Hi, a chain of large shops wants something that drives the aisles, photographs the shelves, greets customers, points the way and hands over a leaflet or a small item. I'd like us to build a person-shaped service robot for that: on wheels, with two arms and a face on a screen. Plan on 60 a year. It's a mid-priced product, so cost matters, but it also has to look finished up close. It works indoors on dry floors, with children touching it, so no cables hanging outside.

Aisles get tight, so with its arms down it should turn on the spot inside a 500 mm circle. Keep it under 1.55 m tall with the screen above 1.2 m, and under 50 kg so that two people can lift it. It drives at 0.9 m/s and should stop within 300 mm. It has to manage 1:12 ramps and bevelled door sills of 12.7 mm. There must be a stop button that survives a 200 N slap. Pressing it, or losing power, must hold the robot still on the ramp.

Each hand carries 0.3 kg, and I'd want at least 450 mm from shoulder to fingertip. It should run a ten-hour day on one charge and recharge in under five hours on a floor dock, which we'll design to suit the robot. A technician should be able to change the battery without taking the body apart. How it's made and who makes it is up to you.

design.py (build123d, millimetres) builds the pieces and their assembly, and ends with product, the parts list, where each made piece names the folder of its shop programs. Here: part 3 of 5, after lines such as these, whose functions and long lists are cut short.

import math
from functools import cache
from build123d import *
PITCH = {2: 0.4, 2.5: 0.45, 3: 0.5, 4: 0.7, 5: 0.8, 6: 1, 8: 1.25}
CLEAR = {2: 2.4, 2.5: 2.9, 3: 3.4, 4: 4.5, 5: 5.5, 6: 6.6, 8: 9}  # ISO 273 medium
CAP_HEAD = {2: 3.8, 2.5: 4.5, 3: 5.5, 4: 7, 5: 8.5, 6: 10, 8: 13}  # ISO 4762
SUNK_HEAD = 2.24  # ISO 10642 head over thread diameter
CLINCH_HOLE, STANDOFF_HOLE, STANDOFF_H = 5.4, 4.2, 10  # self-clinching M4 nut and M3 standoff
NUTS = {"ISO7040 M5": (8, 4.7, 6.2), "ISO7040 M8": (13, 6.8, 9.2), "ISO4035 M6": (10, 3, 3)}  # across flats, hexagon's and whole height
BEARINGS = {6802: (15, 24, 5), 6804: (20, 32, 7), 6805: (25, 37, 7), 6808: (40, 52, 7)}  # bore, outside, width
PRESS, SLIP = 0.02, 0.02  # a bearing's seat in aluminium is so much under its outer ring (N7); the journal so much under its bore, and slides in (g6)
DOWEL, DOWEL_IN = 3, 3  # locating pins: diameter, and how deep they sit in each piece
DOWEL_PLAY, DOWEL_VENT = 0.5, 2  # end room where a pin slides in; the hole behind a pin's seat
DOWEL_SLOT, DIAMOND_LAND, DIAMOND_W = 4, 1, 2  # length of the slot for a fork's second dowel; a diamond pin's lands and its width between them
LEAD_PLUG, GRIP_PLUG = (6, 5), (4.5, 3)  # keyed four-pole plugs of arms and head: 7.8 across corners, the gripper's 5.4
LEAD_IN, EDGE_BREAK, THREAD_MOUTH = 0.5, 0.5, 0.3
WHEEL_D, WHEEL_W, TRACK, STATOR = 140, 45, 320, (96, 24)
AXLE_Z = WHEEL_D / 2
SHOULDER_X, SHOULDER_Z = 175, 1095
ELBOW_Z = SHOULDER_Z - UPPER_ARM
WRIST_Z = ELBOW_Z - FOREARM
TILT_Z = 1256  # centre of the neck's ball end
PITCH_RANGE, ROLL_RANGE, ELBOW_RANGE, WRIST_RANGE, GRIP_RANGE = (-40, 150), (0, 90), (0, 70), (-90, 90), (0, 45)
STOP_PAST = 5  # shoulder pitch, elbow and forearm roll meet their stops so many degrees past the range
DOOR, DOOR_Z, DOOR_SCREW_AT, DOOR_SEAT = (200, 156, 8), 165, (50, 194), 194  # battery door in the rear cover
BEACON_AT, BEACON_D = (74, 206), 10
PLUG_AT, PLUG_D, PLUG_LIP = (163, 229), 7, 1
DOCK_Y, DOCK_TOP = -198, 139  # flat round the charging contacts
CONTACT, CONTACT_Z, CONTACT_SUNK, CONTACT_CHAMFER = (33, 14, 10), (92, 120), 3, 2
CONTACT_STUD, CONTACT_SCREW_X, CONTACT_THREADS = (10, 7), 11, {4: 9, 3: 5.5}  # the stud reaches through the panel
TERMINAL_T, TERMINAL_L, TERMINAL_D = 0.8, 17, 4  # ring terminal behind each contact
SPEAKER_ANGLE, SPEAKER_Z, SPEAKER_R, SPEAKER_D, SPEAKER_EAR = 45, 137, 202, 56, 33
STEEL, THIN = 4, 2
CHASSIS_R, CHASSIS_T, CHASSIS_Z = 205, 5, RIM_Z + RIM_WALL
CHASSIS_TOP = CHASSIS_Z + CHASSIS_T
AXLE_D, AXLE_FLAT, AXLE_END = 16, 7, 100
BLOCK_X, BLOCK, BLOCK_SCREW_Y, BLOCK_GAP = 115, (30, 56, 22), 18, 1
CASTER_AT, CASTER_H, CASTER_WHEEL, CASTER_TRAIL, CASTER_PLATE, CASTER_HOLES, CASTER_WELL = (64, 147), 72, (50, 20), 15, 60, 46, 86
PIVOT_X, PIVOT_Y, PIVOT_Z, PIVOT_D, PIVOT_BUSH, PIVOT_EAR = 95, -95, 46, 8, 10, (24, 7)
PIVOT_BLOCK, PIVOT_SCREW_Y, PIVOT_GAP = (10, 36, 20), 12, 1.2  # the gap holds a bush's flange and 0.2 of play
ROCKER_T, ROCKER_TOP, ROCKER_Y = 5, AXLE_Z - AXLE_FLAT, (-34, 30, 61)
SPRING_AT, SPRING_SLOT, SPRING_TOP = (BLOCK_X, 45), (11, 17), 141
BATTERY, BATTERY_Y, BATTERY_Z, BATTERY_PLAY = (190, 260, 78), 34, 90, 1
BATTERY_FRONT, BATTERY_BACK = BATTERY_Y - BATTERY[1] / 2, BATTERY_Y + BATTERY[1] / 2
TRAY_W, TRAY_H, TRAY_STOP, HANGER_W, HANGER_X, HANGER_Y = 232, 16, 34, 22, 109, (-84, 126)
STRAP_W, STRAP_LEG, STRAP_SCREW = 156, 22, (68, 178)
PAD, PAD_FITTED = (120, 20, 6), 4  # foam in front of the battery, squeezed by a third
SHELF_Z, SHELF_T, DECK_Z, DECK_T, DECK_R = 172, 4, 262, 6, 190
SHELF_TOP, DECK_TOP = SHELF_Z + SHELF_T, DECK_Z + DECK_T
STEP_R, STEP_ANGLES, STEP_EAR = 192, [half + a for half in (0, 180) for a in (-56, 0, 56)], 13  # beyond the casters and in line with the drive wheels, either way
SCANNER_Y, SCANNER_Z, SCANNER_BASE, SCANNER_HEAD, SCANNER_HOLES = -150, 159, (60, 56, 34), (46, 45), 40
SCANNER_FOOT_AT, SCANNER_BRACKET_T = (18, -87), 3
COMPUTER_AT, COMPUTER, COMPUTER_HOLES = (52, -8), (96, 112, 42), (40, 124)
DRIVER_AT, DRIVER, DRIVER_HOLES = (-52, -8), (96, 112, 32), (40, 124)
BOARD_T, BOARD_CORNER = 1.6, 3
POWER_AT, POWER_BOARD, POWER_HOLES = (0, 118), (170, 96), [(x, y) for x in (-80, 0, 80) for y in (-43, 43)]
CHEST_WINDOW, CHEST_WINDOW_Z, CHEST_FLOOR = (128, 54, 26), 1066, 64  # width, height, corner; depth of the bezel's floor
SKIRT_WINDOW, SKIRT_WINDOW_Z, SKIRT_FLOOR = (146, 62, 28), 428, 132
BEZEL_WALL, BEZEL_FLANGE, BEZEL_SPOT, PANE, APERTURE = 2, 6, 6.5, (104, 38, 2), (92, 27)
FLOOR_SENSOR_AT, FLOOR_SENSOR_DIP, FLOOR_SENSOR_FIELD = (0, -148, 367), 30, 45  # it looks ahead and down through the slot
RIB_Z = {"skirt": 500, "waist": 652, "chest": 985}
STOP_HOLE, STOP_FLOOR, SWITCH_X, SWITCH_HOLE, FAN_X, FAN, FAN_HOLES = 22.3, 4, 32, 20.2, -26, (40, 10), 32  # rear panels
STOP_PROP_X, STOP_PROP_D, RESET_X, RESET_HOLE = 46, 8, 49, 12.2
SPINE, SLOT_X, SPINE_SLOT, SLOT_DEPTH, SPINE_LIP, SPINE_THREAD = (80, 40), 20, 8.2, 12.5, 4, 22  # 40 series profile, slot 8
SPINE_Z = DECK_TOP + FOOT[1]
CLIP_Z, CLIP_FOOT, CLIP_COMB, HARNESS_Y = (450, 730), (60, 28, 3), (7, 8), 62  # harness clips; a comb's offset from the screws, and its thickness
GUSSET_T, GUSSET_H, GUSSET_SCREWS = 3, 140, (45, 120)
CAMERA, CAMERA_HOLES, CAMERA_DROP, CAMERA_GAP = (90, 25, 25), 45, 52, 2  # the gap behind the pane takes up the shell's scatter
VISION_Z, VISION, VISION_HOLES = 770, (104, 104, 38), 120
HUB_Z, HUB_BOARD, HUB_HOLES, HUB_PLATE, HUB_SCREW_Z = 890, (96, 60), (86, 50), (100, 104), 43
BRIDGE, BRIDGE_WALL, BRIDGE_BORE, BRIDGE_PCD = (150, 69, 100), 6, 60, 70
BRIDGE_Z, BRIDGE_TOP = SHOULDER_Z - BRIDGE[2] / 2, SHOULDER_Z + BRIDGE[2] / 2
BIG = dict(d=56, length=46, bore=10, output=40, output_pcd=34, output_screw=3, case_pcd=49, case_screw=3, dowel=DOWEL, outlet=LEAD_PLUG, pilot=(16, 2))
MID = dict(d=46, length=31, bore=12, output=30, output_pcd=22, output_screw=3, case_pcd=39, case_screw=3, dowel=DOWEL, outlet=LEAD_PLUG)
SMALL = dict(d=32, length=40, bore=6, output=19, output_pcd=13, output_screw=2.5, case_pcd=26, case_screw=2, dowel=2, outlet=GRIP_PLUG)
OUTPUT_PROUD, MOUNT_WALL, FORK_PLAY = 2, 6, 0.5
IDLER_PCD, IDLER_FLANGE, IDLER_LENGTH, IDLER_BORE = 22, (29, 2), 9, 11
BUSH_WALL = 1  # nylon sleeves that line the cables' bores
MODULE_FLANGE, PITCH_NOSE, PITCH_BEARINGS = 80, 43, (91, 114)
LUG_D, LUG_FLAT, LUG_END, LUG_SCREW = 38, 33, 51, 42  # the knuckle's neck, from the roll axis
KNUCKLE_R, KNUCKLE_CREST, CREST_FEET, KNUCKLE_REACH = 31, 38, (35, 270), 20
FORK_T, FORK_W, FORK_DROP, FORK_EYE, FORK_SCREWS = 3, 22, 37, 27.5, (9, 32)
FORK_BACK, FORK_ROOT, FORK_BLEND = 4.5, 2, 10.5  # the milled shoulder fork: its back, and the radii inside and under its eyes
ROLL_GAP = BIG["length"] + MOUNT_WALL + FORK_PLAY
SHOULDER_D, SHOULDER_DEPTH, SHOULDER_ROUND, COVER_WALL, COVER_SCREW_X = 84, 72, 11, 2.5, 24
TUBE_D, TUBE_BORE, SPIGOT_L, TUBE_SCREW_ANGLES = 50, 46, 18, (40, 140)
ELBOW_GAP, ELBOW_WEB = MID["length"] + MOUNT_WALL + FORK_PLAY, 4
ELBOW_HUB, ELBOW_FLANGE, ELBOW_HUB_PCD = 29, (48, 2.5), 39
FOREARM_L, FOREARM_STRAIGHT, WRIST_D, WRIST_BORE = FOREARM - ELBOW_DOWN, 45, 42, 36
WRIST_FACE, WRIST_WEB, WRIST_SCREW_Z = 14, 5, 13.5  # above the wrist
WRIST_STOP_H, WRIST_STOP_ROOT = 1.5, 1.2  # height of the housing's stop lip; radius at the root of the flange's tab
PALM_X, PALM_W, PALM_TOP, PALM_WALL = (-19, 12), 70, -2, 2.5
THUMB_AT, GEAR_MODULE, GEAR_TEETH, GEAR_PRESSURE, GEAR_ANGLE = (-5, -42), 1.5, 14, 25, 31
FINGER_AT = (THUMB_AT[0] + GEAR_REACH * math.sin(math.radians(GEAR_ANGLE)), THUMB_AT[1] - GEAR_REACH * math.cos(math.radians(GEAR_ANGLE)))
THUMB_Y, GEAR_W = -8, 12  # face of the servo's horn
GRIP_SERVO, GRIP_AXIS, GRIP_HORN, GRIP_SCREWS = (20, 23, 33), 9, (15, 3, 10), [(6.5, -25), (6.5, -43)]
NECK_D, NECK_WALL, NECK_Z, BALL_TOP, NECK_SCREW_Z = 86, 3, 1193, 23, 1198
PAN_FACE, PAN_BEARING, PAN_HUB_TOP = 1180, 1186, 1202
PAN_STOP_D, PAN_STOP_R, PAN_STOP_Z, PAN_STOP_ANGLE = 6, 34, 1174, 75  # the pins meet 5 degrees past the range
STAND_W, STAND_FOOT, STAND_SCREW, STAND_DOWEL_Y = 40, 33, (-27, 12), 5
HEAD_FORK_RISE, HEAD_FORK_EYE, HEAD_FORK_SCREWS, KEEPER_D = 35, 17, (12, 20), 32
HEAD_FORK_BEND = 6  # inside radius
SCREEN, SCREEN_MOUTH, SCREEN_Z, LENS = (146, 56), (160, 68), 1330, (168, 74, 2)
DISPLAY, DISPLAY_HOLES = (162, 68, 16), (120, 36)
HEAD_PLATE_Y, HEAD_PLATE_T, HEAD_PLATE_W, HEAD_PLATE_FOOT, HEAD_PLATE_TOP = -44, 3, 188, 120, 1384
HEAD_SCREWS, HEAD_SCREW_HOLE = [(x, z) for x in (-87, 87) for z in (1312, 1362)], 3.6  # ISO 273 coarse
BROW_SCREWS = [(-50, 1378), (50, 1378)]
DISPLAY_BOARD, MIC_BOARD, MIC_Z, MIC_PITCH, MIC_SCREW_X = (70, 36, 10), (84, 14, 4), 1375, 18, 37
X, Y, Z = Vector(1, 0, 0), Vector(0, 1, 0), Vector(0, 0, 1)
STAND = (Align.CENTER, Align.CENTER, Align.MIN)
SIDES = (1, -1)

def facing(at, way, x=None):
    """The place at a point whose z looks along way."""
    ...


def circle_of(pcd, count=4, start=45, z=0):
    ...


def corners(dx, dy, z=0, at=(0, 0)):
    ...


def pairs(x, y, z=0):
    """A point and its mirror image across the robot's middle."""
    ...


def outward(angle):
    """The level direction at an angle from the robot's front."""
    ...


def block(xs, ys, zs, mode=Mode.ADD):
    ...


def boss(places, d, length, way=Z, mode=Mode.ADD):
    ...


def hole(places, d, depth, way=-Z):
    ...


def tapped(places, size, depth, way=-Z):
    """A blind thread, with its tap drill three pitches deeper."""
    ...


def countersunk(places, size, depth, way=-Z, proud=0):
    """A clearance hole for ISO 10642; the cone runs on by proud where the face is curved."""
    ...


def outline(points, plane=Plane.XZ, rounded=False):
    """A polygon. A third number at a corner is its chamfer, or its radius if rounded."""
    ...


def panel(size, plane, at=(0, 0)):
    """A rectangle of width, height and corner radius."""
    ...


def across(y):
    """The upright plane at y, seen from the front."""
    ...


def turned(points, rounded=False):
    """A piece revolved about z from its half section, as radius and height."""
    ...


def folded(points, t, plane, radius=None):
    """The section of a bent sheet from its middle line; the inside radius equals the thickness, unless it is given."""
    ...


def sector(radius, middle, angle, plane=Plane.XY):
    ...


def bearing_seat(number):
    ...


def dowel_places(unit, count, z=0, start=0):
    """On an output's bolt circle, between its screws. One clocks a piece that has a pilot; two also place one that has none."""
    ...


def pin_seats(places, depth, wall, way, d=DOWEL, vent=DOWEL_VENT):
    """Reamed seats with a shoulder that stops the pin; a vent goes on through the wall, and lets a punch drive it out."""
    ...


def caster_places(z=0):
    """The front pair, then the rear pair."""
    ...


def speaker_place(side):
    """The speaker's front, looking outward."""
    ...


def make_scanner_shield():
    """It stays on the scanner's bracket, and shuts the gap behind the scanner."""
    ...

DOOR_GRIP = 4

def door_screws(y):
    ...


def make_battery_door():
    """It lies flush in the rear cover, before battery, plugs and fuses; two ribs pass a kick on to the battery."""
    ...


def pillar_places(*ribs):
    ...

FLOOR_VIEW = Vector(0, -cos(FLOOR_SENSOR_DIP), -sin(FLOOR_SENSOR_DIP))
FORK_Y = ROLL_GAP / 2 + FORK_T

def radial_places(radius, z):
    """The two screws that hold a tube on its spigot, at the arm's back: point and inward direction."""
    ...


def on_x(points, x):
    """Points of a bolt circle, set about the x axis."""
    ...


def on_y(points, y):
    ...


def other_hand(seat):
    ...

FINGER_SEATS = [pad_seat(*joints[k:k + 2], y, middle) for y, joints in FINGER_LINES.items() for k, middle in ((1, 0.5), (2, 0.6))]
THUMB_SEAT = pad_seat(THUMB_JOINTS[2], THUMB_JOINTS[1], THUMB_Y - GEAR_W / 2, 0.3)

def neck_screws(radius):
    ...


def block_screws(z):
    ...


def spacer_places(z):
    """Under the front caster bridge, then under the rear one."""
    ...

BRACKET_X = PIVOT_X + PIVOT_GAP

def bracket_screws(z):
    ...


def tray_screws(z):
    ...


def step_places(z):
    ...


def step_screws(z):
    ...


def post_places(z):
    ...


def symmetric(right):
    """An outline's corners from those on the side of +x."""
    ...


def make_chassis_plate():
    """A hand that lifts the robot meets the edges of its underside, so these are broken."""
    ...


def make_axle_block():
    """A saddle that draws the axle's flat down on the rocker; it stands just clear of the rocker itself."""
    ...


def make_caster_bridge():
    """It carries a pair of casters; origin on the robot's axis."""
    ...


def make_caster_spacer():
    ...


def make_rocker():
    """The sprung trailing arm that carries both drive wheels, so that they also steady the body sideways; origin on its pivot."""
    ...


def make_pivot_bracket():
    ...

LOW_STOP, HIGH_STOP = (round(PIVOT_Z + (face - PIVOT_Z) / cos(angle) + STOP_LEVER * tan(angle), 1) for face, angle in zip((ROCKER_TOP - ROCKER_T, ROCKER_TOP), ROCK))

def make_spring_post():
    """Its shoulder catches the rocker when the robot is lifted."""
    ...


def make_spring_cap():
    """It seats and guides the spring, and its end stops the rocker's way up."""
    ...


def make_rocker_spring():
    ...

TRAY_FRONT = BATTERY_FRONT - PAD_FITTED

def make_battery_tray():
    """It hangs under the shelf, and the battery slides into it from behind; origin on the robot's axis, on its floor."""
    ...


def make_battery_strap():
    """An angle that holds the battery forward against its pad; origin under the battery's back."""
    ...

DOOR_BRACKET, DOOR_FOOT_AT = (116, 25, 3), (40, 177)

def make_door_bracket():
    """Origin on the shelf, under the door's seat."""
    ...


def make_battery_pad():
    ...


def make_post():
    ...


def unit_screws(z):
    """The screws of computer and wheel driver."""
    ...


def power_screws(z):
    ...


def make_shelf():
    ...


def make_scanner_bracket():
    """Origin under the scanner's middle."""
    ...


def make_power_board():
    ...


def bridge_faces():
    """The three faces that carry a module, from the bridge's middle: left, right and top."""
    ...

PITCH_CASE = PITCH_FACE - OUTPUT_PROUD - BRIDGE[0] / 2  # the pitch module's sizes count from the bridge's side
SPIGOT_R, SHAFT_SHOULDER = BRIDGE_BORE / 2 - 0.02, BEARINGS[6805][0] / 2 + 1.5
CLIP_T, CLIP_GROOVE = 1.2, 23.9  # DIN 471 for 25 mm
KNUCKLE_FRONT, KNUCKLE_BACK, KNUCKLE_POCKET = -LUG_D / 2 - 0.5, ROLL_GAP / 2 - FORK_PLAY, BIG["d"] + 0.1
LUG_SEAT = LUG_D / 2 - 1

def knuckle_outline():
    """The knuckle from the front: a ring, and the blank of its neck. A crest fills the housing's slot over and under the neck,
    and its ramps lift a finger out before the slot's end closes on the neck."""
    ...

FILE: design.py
def make_shoulder_knuckle():
    """Origin on the roll axis; its neck goes on the pitch shaft, toward -x."""
    seat, width = bearing_seat(6802)
    front, floor = KNUCKLE_FRONT, KNUCKLE_BACK - MOUNT_WALL
    with BuildPart() as piece:
        extrude(knuckle_outline().moved(Pos(0, front, 0)), KNUCKLE_BACK - front, dir=Y)
        split(bisect_by=Plane.YZ.offset(-LUG_FLAT))
        boss([(-LUG_FLAT, 0, 0)], LUG_D, LUG_END - LUG_FLAT, -X)
        hole([(0, floor, 0)], KNUCKLE_POCKET, BIG["length"], -Y)
        hole([(0, KNUCKLE_BACK, 0)], seat, width, -Y)
        hole([(0, KNUCKLE_BACK, 0)], round(seat) - 3, MOUNT_WALL, -Y)
        hole([(-LUG_FLAT, 0, 0)], BEARINGS[6805][0], LUG_END, -X)
        mouths = ((0, front, 0), (0, KNUCKLE_BACK, 0), (-LUG_END, 0, 0))
        chamfer([piece.edges().filter_by(GeomType.CIRCLE).filter_by(lambda e: (e.arc_center - Vector(m)).length < 0.01).sort_by(SortBy.RADIUS)[0] for m in mouths], LEAD_IN)
        hole([(-LUG_FLAT, 0, 0)], KNUCKLE_REACH, 8, X)  # a finger's way to the actuator's socket
        countersunk(on_y(circle_of(BIG["case_pcd"]), KNUCKLE_BACK), 3, MOUNT_WALL, -Y)
        for side in SIDES:
            countersunk([(-LUG_SCREW, 0, side * LUG_SEAT)], 5, 8, -Z * side, 1.1)
    return piece.part


ROLL_EYES, TILT_EYES = (ROLL_GAP, BIG, 0), (ELBOW_GAP, MID, 90)  # between the legs, actuator, angle of the first dowel


def dowel_slot(gap, unit, clock):
    """On a fork's drive leg. It points at the first dowel, so that the second takes torque and leaves their distance free."""
    with BuildSketch(across(-gap / 2 - FORK_T)) as sketch:
        with PolarLocations(unit["output_pcd"] / 2, 1, clock + 180):
            SlotOverall(DOWEL_SLOT, DOWEL)
    return sketch.sketch


def fork_eyes(gap, unit, clock):
    """A fork's holes: the output's screws and dowels in one leg, the idler's seat and threads in the other."""
    hole(on_y(circle_of(unit["output_pcd"]), -gap / 2), CLEAR[3], FORK_T, -Y)
    hole(on_y(dowel_places(unit, 1, start=clock), -gap / 2), DOWEL, FORK_T, -Y)
    extrude(dowel_slot(gap, unit, clock), FORK_T, dir=Y, mode=Mode.SUBTRACT)
    hole([(0, gap / 2, 0)], BEARINGS[6802][0] + 0.1, FORK_T, Y)
    hole(on_y(circle_of(IDLER_PCD, 2, 90), gap / 2), 3, FORK_T, Y)


def fork_outline():
    """The shoulder fork from the front."""
    with BuildSketch() as sketch:
        Circle(FORK_EYE)
        Rectangle(FORK_W, FORK_DROP, align=(Align.CENTER, Align.MAX))
        fillet(sketch.vertices().filter_by(lambda v: -FORK_DROP < v.Y < -1), FORK_BLEND)
        fillet(sketch.vertices().group_by(Axis.Y)[0], 3)
    return Plane.XZ * sketch.sketch


def make_shoulder_fork():
    """Its back carries the whole roll torque from one leg to the arm, so it is milled from the solid."""
    half, floor = ROLL_GAP / 2, FORK_BACK - FORK_DROP
    with BuildPart() as piece:
        extrude(fork_outline(), FORK_Y, both=True)
        gap = outline([(-half, floor, FORK_ROOT), (half, floor, FORK_ROOT), (half, FORK_EYE + 1), (-half, FORK_EYE + 1)], Plane.YZ, True)
        extrude(gap, FORK_EYE + 1, both=True, mode=Mode.SUBTRACT)
        fork_eyes(*ROLL_EYES)
        hole(pairs(COVER_SCREW_X, -FORK_Y), 3, 2 * FORK_Y, Y)
        countersunk(corners(*FORK_SCREWS, floor), 3, FORK_BACK)
    return piece.part


def make_idler_pin():
    """The hollow pivot opposite a servo's output; origin under its flange."""
    r, (flange, t) = BEARINGS[6802][0] / 2 - 0.01, IDLER_FLANGE
    with BuildPart() as piece:
        add(turned([(IDLER_BORE / 2, -IDLER_LENGTH), (r, -IDLER_LENGTH, LEAD_IN), (r, 0), (flange / 2, 0), (flange / 2, t), (IDLER_BORE / 2, t, 0.3)]))
        hole(circle_of(IDLER_PCD, 2, 0), CLEAR[3], t, Z)
    return piece.part


# ================================================================ wrist; origin at the wrist
WRIST_CASE, FLANGE_BORE = WRIST_FACE + OUTPUT_PROUD, SMALL["bore"] + 2 * BUSH_WALL
WRIST_STOP_ARC = 180 - WRIST_RANGE[1] - STOP_PAST  # of the housing's lip at the back, and of the flange's tab in front
FLANGE_R, FLANGE_TOP = 15, -0.5


def make_wrist_housing():
    r, pilot, (seat, width) = WRIST_BORE / 2 - 0.05, SMALL["d"] / 2 + 0.05, bearing_seat(6804)
    web, top, bore = WRIST_CASE - WRIST_WEB, WRIST_CASE + 2, BEARINGS[6804][0] / 2 + 0.5
    with BuildPart() as piece:
        add(turned([(seat / 2, 0, 0.3), (r, 0), (r, top, LEAD_IN), (pilot, top, 0.3), (pilot, WRIST_CASE), (bore, WRIST_CASE), (bore, web), (seat / 2 - 0.8, web), (seat / 2 - 0.8, width), (seat / 2, width)]))
        extrude(sector(r, 90, WRIST_STOP_ARC), WRIST_STOP_H, dir=-Z)
        hole([(0, 0, 0)], seat + 0.6, WRIST_STOP_H)
        hole(circle_of(SMALL["case_pcd"], 4, 0, web), CLEAR[2], WRIST_WEB, Z)
        for at, way in radial_places(r, WRIST_SCREW_Z):
            hole([at], 3, r - bore + 1, way)
    return piece.part


def flange_outline():
    """The wrist flange's disc, with the tab that meets the housing's lip."""
    with BuildSketch() as sketch:
        Circle(FLANGE_R)
        add(sector(WRIST_BORE / 2, -90, WRIST_STOP_ARC))
        fillet(sketch.vertices().filter_by(lambda v: v.Y < -1).group_by(Axis.Y)[-1], WRIST_STOP_ROOT)
    return Plane.XY.offset(PALM_TOP) * sketch.sketch


def make_wrist_flange():
    r, bore = (BEARINGS[6804][0] - SLIP) / 2, FLANGE_BORE / 2
    with BuildPart() as piece:
        extrude(flange_outline(), FLANGE_TOP - PALM_TOP, dir=Z)
        hole([(0, 0, 0)], 2 * r, -PALM_TOP)
        add(turned([(bore, PALM_TOP, LEAD_IN), (r + 1.7, PALM_TOP), (r + 1.7, 0), (r, 0), (r, WRIST_FACE, LEAD_IN), (bore, WRIST_FACE, LEAD_IN)]))
        hole(circle_of(SMALL["output_pcd"], z=WRIST_FACE), CLEAR[2.5], WRIST_FACE - PALM_TOP)
        hole(dowel_places(SMALL, 1, WRIST_FACE), SMALL["dowel"], WRIST_FACE - PALM_TOP)
    return piece.part


# ================================================================ neck joints
PAN_CASE, PAN_FLANGE, PAN_WEB, HUB_GRIP = PAN_FACE - OUTPUT_PROUD - BRIDGE_TOP, 6, 4, 15
HUB_RIM, HUB_BORE, SLEEVE_THREAD = NECK_D / 2 - NECK_WALL - 0.15, MID["bore"] + 2 * BUSH_WALL, 7


def pan_stops(z):
    """Inner end and outward direction of the two stop pins in the pan housing."""
    return [(outward(s * PAN_STOP_ANGLE) * (MID["d"] / 2 + 0.5) + Z * z, outward(s * PAN_STOP_ANGLE)) for s in SIDES]


def stand_dowels(z):
    return [(STAND_SCREW[0], s * STAND_DOWEL_Y, z) for s in SIDES]


def make_pan_housing():
    """Origin on the bridge's top."""
    seat, width = bearing_seat(6808)
    cup, low, barrel = MID["d"] / 2 + 0.1, PAN_BEARING - BRIDGE_TOP, seat / 2 + 3
    with BuildPart() as piece:
        add(turned([(cup, -4, LEAD_IN), (SPIGOT_R, -4, LEAD_IN), (SPIGOT_R, 0), (MODULE_FLANGE / 2, 0, LEAD_IN), (MODULE_FLANGE / 2, PAN_FLANGE, LEAD_IN), (barrel, PAN_FLANGE),
                    (barrel, low + width, LEAD_IN), (seat / 2, low + width, LEAD_IN), (seat / 2, low), (seat / 2 - 2, low), (seat / 2 - 2, PAN_CASE + PAN_WEB),
                    (MID["output"] / 2 + 1, PAN_CASE + PAN_WEB), (MID["output"] / 2 + 1, PAN_CASE), (cup, PAN_CASE)]))
        hole(circle_of(BRIDGE_PCD, z=PAN_FLANGE), CLEAR[4], PAN_FLANGE)
        hole(circle_of(MID["case_pcd"], z=PAN_CASE + PAN_WEB), CLEAR[3], PAN_WEB)
        for at, way in pan_stops(PAN_STOP_Z - BRIDGE_TOP):
            hole([at - way * 2], PAN_STOP_D, barrel, way)
    return piece.part


def make_pan_hub():
    """Origin on the pan servo's output."""
    journal, _, width = BEARINGS[6808]
    r, low, top, rim = (journal - SLIP) / 2, PAN_BEARING - PAN_FACE, PAN_HUB_TOP - PAN_FACE, HUB_RIM
    under = low + width + 1
    with BuildPart() as piece:
        add(turned([(HUB_BORE / 2, 0, LEAD_IN), (MID["output"] / 2, 0), (MID["output"] / 2, low), (r, low, LEAD_IN), (r, low + width), (r + 1.7, low + width), (r + 1.7, under),
                    (rim, under), (rim, top, 0.8), (16, top), (16, HUB_GRIP), (HUB_BORE / 2, HUB_GRIP, LEAD_IN)]))
        hole(circle_of(MID["output_pcd"]), CLEAR[3], HUB_GRIP, Z)
        hole(dowel_places(MID, 1), DOWEL, HUB_GRIP, Z)
        pin_seats(stand_dowels(top), DOWEL_IN, top - under, -Z)
        hole([(0, -PAN_STOP_R, top)], PAN_STOP_D, top - under)
        hole([(STAND_SCREW[0], s * STAND_SCREW[1], top) for s in SIDES], 4, top - under)
        for at, way in neck_screws(rim):
            tapped([at + Z * (TILT_Z - PAN_FACE)], 3, SLEEVE_THREAD, way)
    return piece.part


STAND_BACK = FORK_PLAY - ELBOW_GAP / 2

def make_tilt_stand():
    """Origin on the tilt axis."""
    seat, width = bearing_seat(6802)
    low, half = PAN_HUB_TOP - TILT_Z, STAND_W / 2
    with BuildPart() as piece:
        extrude(outline([(-half, low), (half, low), (half, half, 6), (-half, half, 6)], Plane.YZ.offset(STAND_BACK), True), MOUNT_WALL, dir=X)
        block((-STAND_FOOT, STAND_BACK), (-half, half), (low, low + MOUNT_WALL))
        hole([(STAND_BACK, 0, 0)], seat, width, X)
        hole([(STAND_BACK, 0, 0)], round(seat) - 3, MOUNT_WALL, X)
        chamfer(piece.edges().filter_by(GeomType.CIRCLE).group_by(SortBy.RADIUS)[-1].sort_by(Axis.X)[0], LEAD_IN)
        countersunk(on_x(circle_of(MID["case_pcd"]), STAND_BACK), 3, MOUNT_WALL, X)
        hole([(STAND_SCREW[0], s * STAND_SCREW[1], low) for s in SIDES], CLEAR[4], MOUNT_WALL, Z)
        pin_seats(stand_dowels(low), DOWEL_IN + DOWEL_PLAY, MOUNT_WALL, Z)
    return piece.part


def make_head_fork():
    """Bent about the x axis: its legs end in round eyes, and its back lies below."""
    y, eye, back = ELBOW_GAP / 2 + FORK_T / 2, HEAD_FORK_EYE, FORK_T / 2 - HEAD_FORK_RISE
    with BuildPart() as piece:
        extrude(folded([(-y, eye + 1), (-y, back), (y, back), (y, eye + 1)], FORK_T, Plane.YZ, HEAD_FORK_BEND), eye + 1, both=True)
        with BuildSketch(Plane.XZ):
            Circle(eye)
            Rectangle(FORK_W, HEAD_FORK_RISE + 1, align=(Align.CENTER, Align.MAX))
        extrude(amount=ELBOW_GAP, both=True, mode=Mode.INTERSECT)
        fork_eyes(*TILT_EYES)
        hole(corners(*HEAD_FORK_SCREWS, -HEAD_FORK_RISE), 3, FORK_T, Z)
    return piece.part


def make_dowel_keeper():
    """One washer for the four screws of the tilt output; it shuts the dowels in."""
    with BuildPart() as piece:
        boss([(0, 0, 0)], KEEPER_D, THIN)
        hole(circle_of(MID["output_pcd"]), CLEAR[3], THIN, Z)
    return piece.part


HEAD_FOOT = TILT_Z + HEAD_FORK_RISE


def head_screws(points, y):
    return [Vector(x, y, z) for x, z in points]


def display_screws(y):
    return on_y(corners(*DISPLAY_HOLES, at=(0, SCREEN_Z)), y)


def make_head_bracket():
    half, foot, y, t = HEAD_PLATE_W / 2, HEAD_PLATE_FOOT / 2, HEAD_PLATE_Y, HEAD_PLATE_T
    right = [(foot, HEAD_FOOT - 1), (foot, HEAD_FOOT + 12, 2), (half, HEAD_FOOT + 12, 4), (half, HEAD_PLATE_TOP, 14)]
    with BuildPart() as piece:
        extrude(folded([(FORK_W / 2, HEAD_FOOT + t / 2), (y + t / 2, HEAD_FOOT + t / 2), (y + t / 2, HEAD_PLATE_TOP + 1)], t, Plane.YZ), half + 1, both=True)
        extrude(outline(right + [(-p[0], *p[1:]) for p in right[::-1]], rounded=True), -2 * y, both=True, mode=Mode.INTERSECT)
        extrude(panel((DISPLAY_BOARD[0] + 2, DISPLAY_BOARD[1] + 2, 3), across(y), (0, SCREEN_Z)), -t, mode=Mode.SUBTRACT)
        hole(head_screws(HEAD_SCREWS, y), HEAD_SCREW_HOLE, t, Y)
        hole(head_screws(BROW_SCREWS, y) + display_screws(y), CLEAR[3], t, Y)
        hole(pairs(MIC_SCREW_X, y, MIC_Z), 3, t, Y)
        hole(corners(*HEAD_FORK_SCREWS[::-1], HEAD_FOOT), CLEAR[3], t, Z)
    return piece.part


# ================================================================ bought units, modelled by their outsides
OUTPUT_DEEP, UNIT_THREAD = 10, 8
SOCKET_DEEP = 3


def socket(at, way, size=LEAD_PLUG, x=None):
    """A keyed socket, sunk into a face that looks along way."""
    with Locations(facing(Vector(at) - way * SOCKET_DEEP, way, x)):
        Box(*size, SOCKET_DEEP + 1, align=STAND, mode=Mode.SUBTRACT)


def thread(at, way, size, depth, male=False, pitch=None):
    return {"male": male, "d": size, "pitch": pitch or PITCH[size], "from": list(Vector(at)), "to": list(Vector(at) + way * depth)}


def threads(places, way, size, depth=UNIT_THREAD):
    return [thread(p, way, size, depth) for p in places]


def side_socket(unit):
    """Where the inlet lies on an actuator's side: in the middle of the fork that it works in."""
    return Vector(-unit["d"] / 2, 0, -(unit["length"] + MOUNT_WALL + FORK_PLAY) / 2)


def rear_socket(unit, side=1):
    """A hollow actuator has its inlet and its outlet on either side of the bore; a solid one has its outlet on the axis."""
    return Vector(0, side * (unit["bore"] / 2 + 6) if unit["bore"] else 0, -unit["length"])


def actuator_case(unit):
    """The output face is z = 0. Front and back each have four threads."""
    r, back, front = unit["d"] / 2, -unit["length"], -OUTPUT_PROUD
    well, bore = unit["output"] / 2 + 0.05, unit["bore"] / 2
    with BuildPart() as piece:
        add(turned([(bore, back), (r, back, 0.6), (r, front, 0.6), (well, front), (well, -OUTPUT_DEEP - 0.1), (bore, -OUTPUT_DEEP - 0.1)]))
        hole(circle_of(unit["case_pcd"], z=front), unit["case_screw"], UNIT_THREAD)
        hole(circle_of(unit["case_pcd"], z=back), unit["case_screw"], UNIT_THREAD, Z)
        if bore:
            socket(rear_socket(unit), -Z, x=X)
        else:
            socket(side_socket(unit), -X, x=Y)
        socket(rear_socket(unit, -1), -Z, unit["outlet"], X)
    return piece.part


def actuator_output(unit):
    r, bore = unit["output"] / 2, unit["bore"] / 2
    with BuildPart() as piece:
        add(turned([(bore, -OUTPUT_DEEP), (r, -OUTPUT_DEEP), (r, 0, 0.3), (bore, 0)]))
        hole(circle_of(unit["output_pcd"]), unit["output_screw"], UNIT_THREAD)
        hole(dowel_places(unit, 2), unit["dowel"], DOWEL_IN + DOWEL_PLAY)
        if "pilot" in unit:
            hole([(0, 0, 0)], *unit["pilot"])
    return piece.part


def case_threads(unit):
    ends = ((-OUTPUT_PROUD, -Z), (-unit["length"], Z))
    return [t for z, way in ends for t in threads(circle_of(unit["case_pcd"], z=z), way, unit["case_screw"])]


def output_threads(unit):
    return threads(circle_of(unit["output_pcd"]), -Z, unit["output_screw"])


GRIP_THREADS = [(Vector(-GRIP_SERVO[0] / 2, y, z - THUMB_AT[1]), X) for y, z in GRIP_SCREWS]
GRIP_THREADS += [(Vector(-p.X, p.Y, p.Z), -X) for p, _ in GRIP_THREADS]
HORN_SCREWS = on_y(circle_of(GRIP_HORN[2], 2, 0), THUMB_Y)
GRIP_SOCKET = Z * (GRIP_SERVO[2] - GRIP_AXIS)


def make_grip_servo():
    """Origin on its axis, in the middle of the hand."""
    width, depth, height = GRIP_SERVO
    front = THUMB_Y + GRIP_HORN[1]
    with BuildPart() as piece:
        extrude(panel((width, height, 2), across(front), (0, height / 2 - GRIP_AXIS)), -depth)
        hole([(0, front, 0)], GRIP_HORN[0] + 0.1, 3.1, Y)
        socket(GRIP_SOCKET, Z, GRIP_PLUG, X)
        for at, way in GRIP_THREADS:
            hole([at], 2, 6, way)
    return piece.part


def make_grip_horn():
    with BuildPart() as piece:
        boss([(0, THUMB_Y, 0)], GRIP_HORN[0], GRIP_HORN[1] + 3, Y)
        hole(HORN_SCREWS, 2, 6, Y)
    return piece.part


def make_hub_axle():
    """The hub motor's fixed part; z runs outward from the wheel's middle."""
    end, face = AXLE_END - TRACK / 2, BLOCK_X + BLOCK[0] / 2 - TRACK / 2
    with BuildPart() as piece:
        add(turned([(0, end), (AXLE_D / 2, end, 1), (AXLE_D / 2, face), (10, face), (10, WHEEL_W / 2 - 6), (0, WHEEL_W / 2 - 6)]))
        boss([(0, 0, -STATOR[1] / 2)], *STATOR)
        block((AXLE_FLAT, AXLE_D), (-AXLE_D, AXLE_D), (end, face), Mode.SUBTRACT)
    return piece.part


def make_hub_wheel():
    r, half, gap, room = WHEEL_D / 2, WHEEL_W / 2, STATOR[0] / 2 + 0.5, STATOR[1] / 2 + 1
    return turned([(10.05, -half + 2), (r - 16, -half + 2), (r - 14, -half), (r, -half, 8), (r, half, 8), (r - 14, half), (r - 16, half - 3), (18, half - 3), (16, half - 1), (0, half - 1),
                   (0, half - 5.9), (10.05, half - 5.9), (10.05, room), (gap, room), (gap, -room), (10.05, -room)], rounded=True)


CASTER_AXLE = Vector(0, CASTER_TRAIL, CASTER_WHEEL[0] / 2 - CASTER_H)


def make_caster_plate():
    """Origin in the middle of its top face."""
    with BuildPart() as piece:
        extrude(panel((CASTER_PLATE, CASTER_PLATE, 6), Plane.XY), -2.5)
        add(turned([(0, -2), (20, -2), (20, -9, 2), (5, -9), (5, -15), (0, -15)]))
        hole(corners(CASTER_HOLES, CASTER_HOLES), CLEAR[5], 2.5)
    return piece.part


def make_caster_fork():
    half = CASTER_WHEEL[1] / 2 + 0.5
    y, z = CASTER_AXLE.Y, CASTER_AXLE.Z
    with BuildPart() as piece:
        extrude(outline([(-14, -12), (17, -12), (y + 8, z - 7, 6), (y - 8, z - 7, 6)], Plane.YZ, True), half + 2.5, both=True)
        block((-half, half), (-40, 40), (-15, -CASTER_H), Mode.SUBTRACT)
        boss([(0, 0, -15)], 44, 5.9)
        hole([(0, 0, 0)], 10.1, 15)
        boss([CASTER_AXLE - X * (half + 4)], 6, 2 * half + 8, X)
    return piece.part


def make_caster_wheel():
    r, half = CASTER_WHEEL[0] / 2, CASTER_WHEEL[1] / 2
    return turned([(3.05, -half), (r, -half, 4), (r, half, 4), (3.05, half)], rounded=True)


def make_pivot_bush():
    return turned([(PIVOT_D / 2 + 0.03, -1), (7.5, -1), (7.5, 0), (PIVOT_BUSH / 2, 0), (PIVOT_BUSH / 2, PIVOT_BLOCK[0] + 0.5, 0.3), (PIVOT_D / 2 + 0.03, PIVOT_BLOCK[0] + 0.5)])


def make_pivot_screw():
    """ISO 7379; its shoulder seats on z = 0."""
    shoulder = PIVOT_BLOCK[0] + 2
    with BuildPart() as piece:
        add(turned([(0, -9.5), (3, -9.5, 0.6), (3, 0), (PIVOT_D / 2, 0), (PIVOT_D / 2, shoulder), (6.5, shoulder), (6.5, shoulder + 5.5, LEAD_IN), (0, shoulder + 5.5)]))
        hexagon_socket(4, shoulder + 5.5, 3)
    return piece.part


BATTERY_SOCKETS, BATTERY_GRIP = pairs(72, BATTERY[1] / 2, 45), (90, 28, 12)  # power and data, on either side of the handle, behind the door


def make_battery():
    with BuildPart() as piece:
        Box(*BATTERY, align=STAND)
        fillet(piece.edges(), 5)
        width, reach, t = BATTERY_GRIP
        with BuildSketch(Plane.XY.offset(BATTERY[2] / 2)), Locations((0, BATTERY[1] / 2)):
            RectangleRounded(width, 2 * reach, 10)
            RectangleRounded(width - t, 2 * reach - t, 4, mode=Mode.SUBTRACT)
        extrude(amount=t)
        for at, size in zip(BATTERY_SOCKETS, ((16, 9), LEAD_PLUG)):
            socket(at, Y, size, X)
    return piece.part


def flanged_box(size, holes, screw, sockets):
    """A computer or driver on z = 0, with a mounting flange, cooling ribs and sockets as point and direction."""
    width, depth, height = size
    with BuildPart() as piece:
        extrude(panel((width, depth, 4), Plane.XY), height)
        extrude(panel((holes[0] + 16, holes[1] + 12, 3), Plane.XY), THIN)
        with Locations((0, 0, height)), GridLocations(6, 0, 8, 1):
            Box(3, depth - 44, 10, mode=Mode.SUBTRACT)
        hole(corners(*holes), CLEAR[screw], THIN, Z)
        for at, way in sockets:
            socket(at, way, (10, 8), X)
    return piece.part


COMPUTER_PORTS = [Vector(x, y, COMPUTER[2]) for y in (-45, 45) for x in range(-39, 40, 13)]
DRIVER_PORTS = [Vector(x, y, DRIVER[2]) for y in (-45, 45) for x in (-25, 25)]
DRIVER_PORTS.append((DRIVER_PORTS[2] + DRIVER_PORTS[3]) / 2)  # the stop inputs, between supply and bus
VISION_PORTS = [Vector(x, s * VISION[1] / 2, 22) for s in (-1, 1) for x in (-42, 0, 42)]


def make_navigation_computer():
    return flanged_box(COMPUTER, COMPUTER_HOLES, 4, [(p, Z) for p in COMPUTER_PORTS])


def make_wheel_driver():
    return flanged_box(DRIVER, DRIVER_HOLES, 4, [(p, Z) for p in DRIVER_PORTS])


def make_vision_computer():
    return flanged_box(VISION, (2 * SLOT_X, VISION_HOLES), 5, [(p, Y * math.copysign(1, p.Y)) for p in VISION_PORTS])


def make_scanner():
    width, depth, height = SCANNER_BASE
    r, rise = SCANNER_HEAD[0] / 2, SCANNER_HEAD[1]
    with BuildPart() as piece:
        extrude(panel((width, depth, 4), Plane.XY), height)
        add(turned([(0, height), (r + 1, height), (r + 1, height + 8), (r, height + 9), (r - 1, height + rise, 3), (0, height + rise)]))
        hole(corners(SCANNER_HOLES, SCANNER_HOLES), 3, UNIT_THREAD, Z)
    return piece.part


def make_depth_camera():
    """Its back lies on z = 0."""
    with BuildPart() as piece:
        extrude(panel((CAMERA[0], CAMERA[2], 12), Plane.XY), CAMERA[1])
        hole([(x, 0, CAMERA[1]) for x in (-32, -15, 18, 32)], 9, 0.6)
        hole(pairs(CAMERA_HOLES / 2, 0), 3, 6, Z)
    return piece.part


def make_step_sensor():
    with BuildPart() as piece:
        extrude(panel((2 * STEP_EAR + 8, 12, 3), Plane.XY), THIN)
        extrude(panel((18, 14, 2), Plane.XY), 12)
        boss([(0, 0, 0)], 10, 3, -Z)
        hole(pairs(STEP_EAR, 0), CLEAR[3], THIN, Z)
    return piece.part


def make_floor_sensor():
    return make_step_sensor()


def make_speaker():
    """Its front lies on z = 0."""
    r = SPEAKER_D / 2
    with BuildPart() as piece:
        extrude(panel((2 * SPEAKER_EAR + 8, 8, 3), Plane.XY), -THIN)
        add(turned([(0, -13), (13, -13), (13, -8), (r - 3, -THIN), (r, -THIN), (r, 0), (0, 0)]))
        with Locations((0, 0, -4)):
            Cone(8, r - 4, 4, align=STAND, mode=Mode.SUBTRACT)
        hole(pairs(SPEAKER_EAR, 0), CLEAR[3], THIN)
    return piece.part


def flanged_plug(d, length):
    r = d / 2 - PLUG_LIP - 0.04
    return turned([(0, -length), (r, -length, LEAD_IN), (r, 0.04), (d / 2, 0.04), (d / 2, 1, LEAD_IN), (0, 1)])


def make_beacon_receiver():
    return flanged_plug(BEACON_D, 12)


def make_blanking_plug():
    return flanged_plug(PLUG_D, 5)


def panel_switch(barrel, length, head):
    """A switch whose bezel seats on z = 0, with its threaded barrel behind; head is its outline in front."""
    return turned([(0, -length), (barrel / 2 - 2, -length), (barrel / 2 - 2, -10), (barrel / 2, -10), (barrel / 2, 0), *head], rounded=True)


STOP_THREAD, SWITCH_THREAD, RESET_THREAD, SWITCH_L = 22, 20, 12, 24


def make_stop_button():
    return panel_switch(STOP_THREAD, SWITCH_L, [(15, 0), (15, 7), (9, 8), (9, 16), (20, 18), (20, 29, 8), (0, 29)])


def make_main_switch():
    return panel_switch(SWITCH_THREAD, SWITCH_L, [(13, 0), (13, 3, 1), (8, 3), (8, 10, 2), (0, 10)])


def make_reset_button():
    return panel_switch(RESET_THREAD, SWITCH_L, [(8, 0), (8, 3, 1), (5, 3), (5, 5, 1), (0, 5)])


def panel_nut(size):
    with BuildPart() as piece:
        with BuildSketch():
            RegularPolygon(size / 2 + 2.5, 6, major_radius=False)
            Circle(size / 2, mode=Mode.SUBTRACT)
        extrude(amount=4)
    return piece.part


def make_fan():
    side, depth = FAN
    with BuildPart() as piece:
        extrude(panel((side, side, 4), Plane.XY), depth)
        hole([(0, 0, 0)], side - 3, depth, Z)
        boss([(0, 0, 0.5)], 18, depth - 0.5)
        with Locations((0, 0, depth - 1)), PolarLocations(side / 4 + 3.5, 4):
            Box(12, 2, 2)
        with Locations((0, 0, 4)), PolarLocations(12.5, 7):
            Box(10, 7, 0.8, rotation=(35, 0, 0))
        hole(corners(FAN_HOLES, FAN_HOLES), 3, depth, Z)
    return piece.part


def make_display():
    """Its back lies on z = 0, with the controller behind."""
    with BuildPart() as piece:
        extrude(panel((*DISPLAY[:2], 2), Plane.XY), DISPLAY[2])
        extrude(panel((*DISPLAY_BOARD[:2], 2), Plane.XY), -DISPLAY_BOARD[2])
        hole(corners(*DISPLAY_HOLES), 3, 6, Z)
        for x in (0, 24):
            socket((x, 0, -DISPLAY_BOARD[2]), -Z, x=X)
    return piece.part


def make_microphone_board():
    width, height, rise = MIC_BOARD
    with BuildPart() as piece:
        extrude(panel((width, height, 2), Plane.XY.offset(rise)), -BOARD_T)
        boss(pairs(MIC_SCREW_X, 0), 6, rise - 1)
        boss([((k - 1.5) * MIC_PITCH, 3, rise) for k in range(4)], 4, 1.5)
        hole(pairs(MIC_SCREW_X, 0), CLEAR[3], rise, Z)
    return piece.part


def make_slot_nut():
    """Origin on the profile's face, which looks along z; it slides along y, and its sprung ball keeps it where it is left."""
    nose, lip = SPINE_SLOT / 2 - 0.2, -SPINE_LIP
    with BuildPart() as piece:
        extrude(outline([(nose, -1.5), (nose, lip), (7, lip), (7, -7.5), (5, -9.5), (-5, -9.5), (-7, -7.5), (-7, lip), (-nose, lip), (-nose, -1.5)]), 9, both=True)
        hole([(0, 0, 0)], 5, 10)
        with Locations((0, 6, -SLOT_DEPTH + 2.5)):
            Sphere(2.5)
    return piece.part


def cable_bush(bore, low, high):
    """A nylon sleeve with eased mouths, bonded into a bore."""
    r = bore / 2 - BUSH_WALL
    return turned([(r, low, 0.5), (bore / 2 - 0.03, low), (bore / 2 - 0.03, high), (r, high, 0.8)])


def make_idler_bush():
    return cable_bush(IDLER_BORE, -IDLER_LENGTH, IDLER_FLANGE[1])


def make_wrist_bush():
    return cable_bush(FLANGE_BORE, PALM_TOP, WRIST_FACE)


def make_pan_bush():
    return cable_bush(HUB_BORE, 0, HUB_GRIP)


def make_ring_terminal():
    """Its barrel points along x."""
    with BuildPart() as piece:
        extrude(panel((TERMINAL_L, 3, 1), Plane.XY, (TERMINAL_L / 2 - 1, 0)), TERMINAL_T)
        boss([(0, 0, 0)], 8, TERMINAL_T)
        boss([(TERMINAL_L, 0, TERMINAL_D / 2 + 0.1)], TERMINAL_D, 9, -X)
        hole([(0, 0, 0)], 4.3, TERMINAL_T, Z)
    return piece.part


def make_circlip():
    with BuildPart() as piece:
        add(turned([(CLIP_GROOVE / 2, 0), (14.3, 0), (14.3, CLIP_T), (CLIP_GROOVE / 2, CLIP_T)]))
        block((0, 20), (-2, 2), (0, CLIP_T), Mode.SUBTRACT)
    return piece.part


def make_diamond_pin():
    """Its round shank stands on z = 0. The head below slides into its hole and bears on two lands toward y, so it clocks a piece that a pilot or a round pin places."""
    r, land, side = DOWEL / 2, DIAMOND_LAND / 2, DIAMOND_W / 2
    head, shank = r - SLIP / 2, r + PRESS / 2
    with BuildPart() as piece:
        add(turned([(0, -DOWEL_IN), (head, -DOWEL_IN, 0.3), (head, 0), (0, 0)]))
        extrude(outline(symmetric([(land, -r), (side, 0), (land, r)]), Plane.XY), DOWEL_IN, dir=-Z, mode=Mode.INTERSECT)
        add(turned([(0, 0), (shank, 0), (shank, DOWEL_IN, 0.3), (0, DOWEL_IN)]))
    return piece.part


def bearing_ring(number, outer):
    """One ring of a sealed ball bearing, on z = 0; the outer one takes in balls and seals."""
    bore, outside, width = BEARINGS[number]
    part = (bore + 0.32 * (outside - bore)) / 2
    low, high = (part + 0.2, outside / 2) if outer else (bore / 2, part)
    inside, outside = ((), (0.3,)) if outer else ((0.3,), ())
    return turned([(low, 0, *inside), (high, 0, *outside), (high, width, *outside), (low, width, *inside)])


def hexagon_socket(across_flats, top, depth):
    with BuildSketch(Plane.XY.offset(top)) as key:
        RegularPolygon(across_flats / 2, 6, major_radius=False)
    extrude(key.sketch, -depth, mode=Mode.SUBTRACT)


@cache
def standard(name):
    """A screw, nut, insert or pin by its name."""
    kind, size = name.split()
    d, length = (float(v) for v in (size.lstrip("M") + "x0").split("x")[:2])
    r, shank = d / 2, [(0, -length), (d / 2, -length, 0.12 * d)]
    with BuildPart() as piece:
        if kind == "ISO4762":
            add(turned([*shank, (r, 0), (CAP_HEAD[d] / 2, 0), (CAP_HEAD[d] / 2, d, 0.08 * d), (0, d)]))
            hexagon_socket(0.8 * d, d, 0.55 * d)
        elif kind == "ISO7380":
            add(turned([*shank, (r, 0), (0.95 * d, 0), (0.95 * d, 0.08 * d), (0.82 * d, 0.28 * d), (0.42 * d, 0.55 * d), (0, 0.55 * d)]))
            hexagon_socket(0.62 * d, 0.55 * d, 0.35 * d)
        elif kind == "ISO10642":
            add(turned([*shank, (r, r - SUNK_HEAD * r), (SUNK_HEAD * r, 0), (0, 0)]))
            hexagon_socket(0.62 * d, 0, 0.4 * d)
        elif kind == "TAPPING":
            add(turned([(0, -length), (0.1 * d, -length), (r, 0.8 * d - length), (r, 0), (0.95 * d, 0), (0.95 * d, 0.83 * d, 0.3 * d), (0, 0.83 * d)]))
        elif kind == "ISO2338":
            add(turned([(0, 0), (r, 0, 0.3), (r, length, 0.3), (0, length)]))
        elif kind == "INSERT":
            add(turned([(r, -length), (r + 0.5, -length), (r + 0.5, 0), (r, 0)]))
        elif kind == "STANDOFF":
            add(turned([(r, 0), (STANDOFF_HOLE / 2, 0), (STANDOFF_HOLE / 2, length), (r, length)]))
        elif kind == "CLINCH":
            add(turned([(r, -0.9), (CLINCH_HOLE / 2, -0.9), (CLINCH_HOLE / 2, 0), (3.95, 0), (3.95, 2), (r, 2)]))
        else:
            flats, hexagon, height = NUTS[name]
            with BuildSketch():
                RegularPolygon(flats / 2, 6, major_radius=False)
            extrude(amount=hexagon)
            boss([(0, 0, 0)], 0.93 * flats, height)
            hole([(0, 0, 0)], d, height, Z)
    return piece.part


# ================================================================ assembly
# Every screw in a metal thread is set with medium thread locker, but for the two that clamp the ring terminals, and those that bear on ABS,
# which it would crack: the screws of rim, contact panel, bezels, step sensors, scanner, display and fan have a dry nylon patch.
# The screws of the axle blocks are tightened evenly to 3 N m and no more, as saddle and rocker bend over the axle.
# The stop pins are pressed in with retaining compound.
# Nylon pieces are primed, and bonded to the formed shells with a methacrylate that fills gaps up to 2 mm.
FASTENERS = {
    "ISO4762 M2x6": ["Grip servo screw"],
    "ISO4762 M2x12": ["Wrist servo screw", "Thumb screw"],
    "ISO4762 M2.5x25": ["Palm screw"],
    "ISO4762 M3x10": ["Shaft screw", "Pan servo screw"],
    "ISO4762 M3x12": ["Head screw"],
    "ISO4762 M3x20": ["Pan hub screw"],
    "ISO4762 M3x25": ["Pitch actuator screw"],
    "ISO4762 M4x12": ["Pan housing screw", "Stand screw", "Rear shell screw"],
    "ISO4762 M4x25": ["Pitch housing screw"],
    "ISO4762 M5x25": ["Pivot bracket screw"],
    "ISO4762 M6x30": ["Axle block screw"],
    "ISO4762 M6x45": ["Caster bridge screw"],
    "ISO4762 M6x110": ["Deck screw", "Spring screw"],
    "ISO4762 M8x20": ["Bridge screw"],
    "ISO4762 M8x25": ["Spine screw"],
    "ISO4762 M8x30": ["Foot bolt"],
    "ISO7380 M3x5": ["Roll idler screw", "Shoulder cover screw", "Tilt idler screw", "Camera screw"],
    "ISO7380 M3x6": ["Step sensor screw", "Power board screw", "Hub board screw", "Ring screw", "Elbow tube screw", "Forearm screw", "Elbow idler screw", "Head bracket screw"],
    "ISO7380 M3x8": ["Scanner screw", "Roll output screw", "Bezel screw", "Fan screw", "Display screw", "Brow screw", "Microphone screw", "Contact fixing screw"],
    "ISO7380 M3x12": ["Elbow output screw", "Tilt output screw"],
    "ISO7380 M4x6": ["Tray screw"],
    "ISO7380 M4x8": ["Strap screw", "Shelf unit screw", "Well screw", "Rim screw", "Contact panel screw", "Contact screw", "Front shell screw", "Door bracket screw", "Door screw"],
    "ISO7380 M4x10": ["Scanner bracket screw"],
    "ISO7380 M4x12": ["Cover screw"],
    "ISO7380 M5x12": ["Gusset screw", "Shell bracket screw", "Camera bracket screw", "Vision screw", "Hub plate screw", "Clip screw"],
    "ISO7380 M5x16": ["Caster screw"],
    "ISO7380 M6x16": ["Post screw"],
    "ISO10642 M3x6": ["Elbow hub screw"],
    "ISO10642 M3x8": ["Wrist housing screw", "Sleeve screw"],
    "ISO10642 M3x12": ["Fork screw", "Roll actuator screw", "Elbow servo screw", "Tilt servo screw"],
    "ISO10642 M5x12": ["Knuckle screw"],
    "TAPPING 2.2x9.5": ["Hand back screw"],
    "TAPPING 2.9x9.5": ["Speaker screw", "Floor sensor screw"],
    "ISO4035 M6": ["Pivot nut"],
    "ISO7040 M5": ["Caster nut"],
    "ISO7040 M8": ["Foot nut"],
    "ISO2338 2x6": ["Wrist dowel"],
    "ISO2338 3x6": ["Spine dowel", "Roll dowel", "Pan dowel", "Stand dowel", "Tilt dowel"],  # m6; those of roll and tilt are h8, slide in through their fork and are shut in
    "ISO2338 3x70": ["Finger pin"],
    "ISO2338 5x12": ["Pitch stop pin"],
    "ISO2338 5x25": ["Pitch stop"],
    "ISO2338 6x14": ["Pan stop"],
    "ISO2338 6x30": ["Pan stop pin"],
    "INSERT M3x4": ["Bezel insert", "Knuckle insert", "Fork insert", "Idler insert", "Hub insert", "Head insert"],
    "INSERT M4x6": ["Cover insert", "Contact panel insert", "Rib insert"],
    "STANDOFF M3x10": ["Power board standoff", "Hub board standoff"],
    "CLINCH M4": ["Bracket nut", "Tray nut"],
}
DESIGNATION = {name: size for size, names in FASTENERS.items() for name in names}
FITTED = {}


def heads(points, way):
    return [facing(p, way) for p in points]


def radial(places, sunk=0):
    return [facing(at + inward * sunk, -inward) for at, inward in places]


def fit(name, places, frames=(Location(),)):
    """Copies of a fastener at the places, in each of the frames."""
    FITTED[name] = [frame * place for frame in frames for place in places]
    return each(standard(DESIGNATION[name]), FITTED[name])


def each(part, frames, place=Location()):
    return [frame * place * part for frame in frames]


if __name__ == "__main__":
    HALF_TURN = Rot(0, 0, 180)
    FRONT_AND_REAR = [Location(), HALF_TURN]
    WHEELS = [facing((s * TRACK / 2, 0, AXLE_Z), X * s, -Z) for s in SIDES]
    CASTERS = [Pos(p) for p in caster_places(CASTER_H)]
    PIVOTS = [facing((s * BRACKET_X, PIVOT_Y, PIVOT_Z), X * s) for s in SIDES]
    SPRINGS = [Pos(p) for p in pairs(*SPRING_AT)]
    TERMINALS = [facing((0, DOCK_Y + CONTACT_SUNK + CONTACT_STUD[1], z), Y, X) for z in CONTACT_Z]
    SPEAKERS = [speaker_place(s) for s in SIDES]
    SCANNER, FLOOR_SENSOR_SEAT = Pos(0, SCANNER_Y, SCANNER_Z), facing(FLOOR_SENSOR_AT, -FLOOR_VIEW, X)
    POWER_Z, FACE_OF_SPINE = SHELF_Z + STANDOFF_H, SPINE[1] / 2
    GUSSETS = [Pos(s * SPINE[0] / 2, 0, SPINE_Z) * Rot(0, 0, 90 - 90 * s) for s in SIDES]
    BARS = [facing((0, s * FACE_OF_SPINE, z), Y * s, X) for s in (-1, 1) for z in RIB_Z.values()]
    CLIPS = [facing((0, FACE_OF_SPINE, z), Y, X) for z in CLIP_Z]
    CLAMPED = {"Gusset screw": GUSSET_T, "Clip screw": CLIP_FOOT[2]}  # what lies between a screw's head and the spine, if not thin sheet
    CAMERA_SEATS = [Pos(0, -FACE_OF_SPINE, z) for z in (SKIRT_WINDOW_Z, CHEST_WINDOW_Z)]
    WINDOWS = [facing((0, -floor, z), -Y, X) for floor, z in ((SKIRT_FLOOR, SKIRT_WINDOW_Z), (CHEST_FLOOR, CHEST_WINDOW_Z))]
    VISION_SEAT, HUB_SEAT = facing((0, -FACE_OF_SPINE, VISION_Z), -Y, X), facing((0, FACE_OF_SPINE, HUB_Z), Y, -X)
    STOP_SEAT, RESET_SEAT = (facing((x, CHEST_FLOOR, CHEST_WINDOW_Z), Y) for x in (0, -RESET_X))
    SWITCH_SEAT, FAN_SEAT = facing((-SWITCH_X, SKIRT_FLOOR, SKIRT_WINDOW_Z), Y), facing((-FAN_X, SKIRT_FLOOR - BEZEL_WALL, SKIRT_WINDOW_Z), -Y, X)
    PILLARS = [Vector(p) for p in pillar_places(*RIB_Z)]
    MODULES = [Pos(0, 0, SHOULDER_Z) * face for face in bridge_faces()[:2]]
    PITCH_OUTPUT = Pos(0, 0, PITCH_CASE + OUTPUT_PROUD)
    SHOULDERS = [Pos(s * SHOULDER_X, 0, SHOULDER_Z) * Rot(0, 0, 90 - 90 * s) for s in SIDES]
    RINGS, ELBOWS, WRISTS = ([Pos(s * SHOULDER_X, 0, z) for s in SIDES] for z in (SHOULDER_Z, ELBOW_Z, WRIST_Z))
    HANDS = [wrist * Rot(0, 0, 90 - 90 * s) for wrist, s in zip(WRISTS, SIDES)]
    THUMBS, FINGERS = ([Pos(s * (SHOULDER_X + x), 0, WRIST_Z + z) for s in SIDES] for x, z in (THUMB_AT, FINGER_AT))
    THUMB_PADS = [THUMBS[0] * THUMB_SEAT, THUMBS[1] * other_hand(THUMB_SEAT)]
    FINGER_PADS = [FINGERS[0] * seat for seat in FINGER_SEATS] + [FINGERS[1] * other_hand(seat) for seat in FINGER_SEATS]
    ROLL_OUTPUT, ROLL_IDLER, ROLL_BEARING = facing((0, -ROLL_GAP / 2, 0), -Y, X), facing((0, FORK_Y, 0), Y, Z), facing((0, KNUCKLE_BACK, 0), -Y)
    ELBOW_OUTPUT, ELBOW_IDLER = facing((ELBOW_GAP / 2, 0, 0), X, -Z), facing((-ELBOW_GAP / 2 - ELBOW_WEB, 0, 0), -X, Y)
    ARM_IDLERS = [f * ROLL_IDLER for f in SHOULDERS] + [f * ELBOW_IDLER for f in ELBOWS]
    ELBOW_HUBS, ELBOW_HUB_TOP = [f * ELBOW_OUTPUT for f in ELBOWS], ELBOW_WEB + ELBOW_FLANGE[1]
    MID_BEARING = facing((STAND_BACK, 0, 0), X)
    TILT = [Pos(0, 0, TILT_Z)]
    TILT_OUTPUT, TILT_IDLER = facing((ELBOW_GAP / 2, 0, 0), X, Z), facing((-ELBOW_GAP / 2 - FORK_T, 0, 0), -X, Z)
    PALM_FLOOR = THUMB_AT[0] - GRIP_SERVO[0] / 2
    IDLER_SCREWS = heads(circle_of(IDLER_PCD, 2, 0, IDLER_FLANGE[1]), Z)
    SPIGOT_SEAT = TUBE_BORE / 2 - 0.15

    assembly = Compound(children=[
        # running gear
        Pos(0, 0, CHASSIS_Z) * make_chassis_plate(),  # Chassis plate-1
        *each(make_caster_spacer(), [Pos(p) for p in spacer_places(CHASSIS_TOP)]),  # Caster spacer
        *each(make_caster_bridge(), FRONT_AND_REAR[::-1], Pos(0, 0, CASTER_H)),  # Caster bridge
        *fit("Caster bridge screw", heads(spacer_places(CASTER_H + STEEL), Z)),  # Caster bridge screw
        *each(make_caster_plate(), CASTERS),  # Caster plate
        *each(make_caster_fork(), CASTERS),  # Caster fork
        *each(make_caster_wheel(), CASTERS, facing(CASTER_AXLE, X)),  # Caster wheel
        *fit("Caster screw", heads(corners(CASTER_HOLES, CASTER_HOLES, -2.5), -Z), CASTERS),  # Caster screw
        *fit("Caster nut", heads(corners(CASTER_HOLES, CASTER_HOLES, STEEL), Z), CASTERS),  # Caster nut
        Pos(0, PIVOT_Y, PIVOT_Z) * make_rocker(),  # Rocker-1
        *each(make_hub_axle(), WHEELS),  # Hub axle
        *each(make_hub_wheel(), WHEELS),  # Hub wheel
        *each(make_axle_block(), [Pos(p) for p in pairs(BLOCK_X, 0, ROCKER_TOP + BLOCK_GAP)]),  # Axle block
        *fit("Axle block screw", heads(block_screws(ROCKER_TOP + BLOCK_GAP + BLOCK[2]), Z)),  # Axle block screw

        *each(make_pivot_bracket(), [Pos(s * BRACKET_X, PIVOT_Y, CHASSIS_TOP) * Rot(0, 0, 90 - 90 * s) for s in SIDES]),  # Pivot bracket
        *fit("Pivot bracket screw", heads(bracket_screws(CHASSIS_TOP + PIVOT_BLOCK[2]), Z)),  # Pivot bracket screw
        *each(make_pivot_bush(), PIVOTS),  # Pivot bush
        *each(make_pivot_screw(), PIVOTS, Pos(0, 0, -PIVOT_GAP)),  # Pivot screw
        *fit("Pivot nut", heads([(0, 0, -PIVOT_GAP - ROCKER_T)], -Z), PIVOTS),  # Pivot nut
        *each(make_spring_post(), SPRINGS, Pos(0, 0, CHASSIS_TOP)),  # Spring post
        *each(make_rocker_spring(), SPRINGS, Pos(0, 0, ROCKER_TOP)),  # Rocker spring
        *each(make_spring_cap(), SPRINGS, Pos(0, 0, HIGH_STOP)),  # Spring cap
        *fit("Spring screw", heads(pairs(*SPRING_AT, SPRING_TOP), Z)),  # Spring screw
        *each(make_step_sensor(), step_places(CHASSIS_TOP)),  # Step sensor
        *fit("Step sensor screw", heads(step_screws(CHASSIS_TOP + THIN), Z)),  # Step sensor screw
        # battery and shelf
        Pos(0, 0, BATTERY_Z) * make_battery_tray(),  # Battery tray-1
        *fit("Tray screw", heads(tray_screws(SHELF_Z - THIN), -Z)),  # Tray screw
        *fit("Tray nut", heads(pairs(*STRAP_SCREW, BATTERY_Z - THIN), -Z)),  # Tray nut
        facing((0, TRAY_FRONT, BATTERY_Z + TRAY_STOP - PAD[1] / 2 - 2), Y, X) * make_battery_pad(),  # Battery pad-1
        Pos(0, BATTERY_Y, BATTERY_Z) * make_battery(),  # Battery-1
        Pos(0, BATTERY_BACK, BATTERY_Z) * make_battery_strap(),  # Battery strap-1
        *fit("Strap screw", heads(pairs(*STRAP_SCREW, BATTERY_Z + THIN), Z)),  # Strap screw
        Pos(0, DOOR_SEAT, SHELF_TOP) * make_door_bracket(),  # Door bracket-1
        *fit("Door bracket screw", heads(pairs(*DOOR_FOOT_AT, SHELF_TOP + DOOR_BRACKET[2]), Z)),  # Door bracket screw
        Pos(0, 0, 0) * make_battery_door(),  # Battery door-1
        *fit("Door screw", heads(door_screws(DOOR_SEAT + DOOR_GRIP), Y)),  # Door screw
        *each(make_post(), [Pos(p) for p in post_places(CHASSIS_TOP)]),  # Post
        *fit("Post screw", heads(post_places(CHASSIS_Z), -Z)),  # Post screw
        Pos(0, 0, SHELF_Z) * make_shelf(),  # Shelf-1
        Pos(*COMPUTER_AT, SHELF_TOP) * make_navigation_computer(),  # Navigation computer-1
        Pos(*DRIVER_AT, SHELF_TOP) * make_wheel_driver(),  # Wheel driver-1
        *fit("Shelf unit screw", heads(unit_screws(SHELF_TOP + THIN), Z)),  # Shelf unit screw
        *fit("Power board standoff", heads(power_screws(SHELF_Z), Z)),  # Power board standoff
        Pos(*POWER_AT, POWER_Z) * make_power_board(),  # Power board-1
        *fit("Power board screw", heads(power_screws(POWER_Z + BOARD_T), Z)),  # Power board screw
        SCANNER * make_scanner_bracket(),  # Scanner bracket-1
        SCANNER * make_scanner(),  # Scanner-1
        *fit("Scanner screw", heads(corners(SCANNER_HOLES, SCANNER_HOLES, -SCANNER_BRACKET_T), -Z), [SCANNER]),  # Scanner screw
        Pos(0, 0, 0) * make_scanner_shield(),  # Scanner shield-1
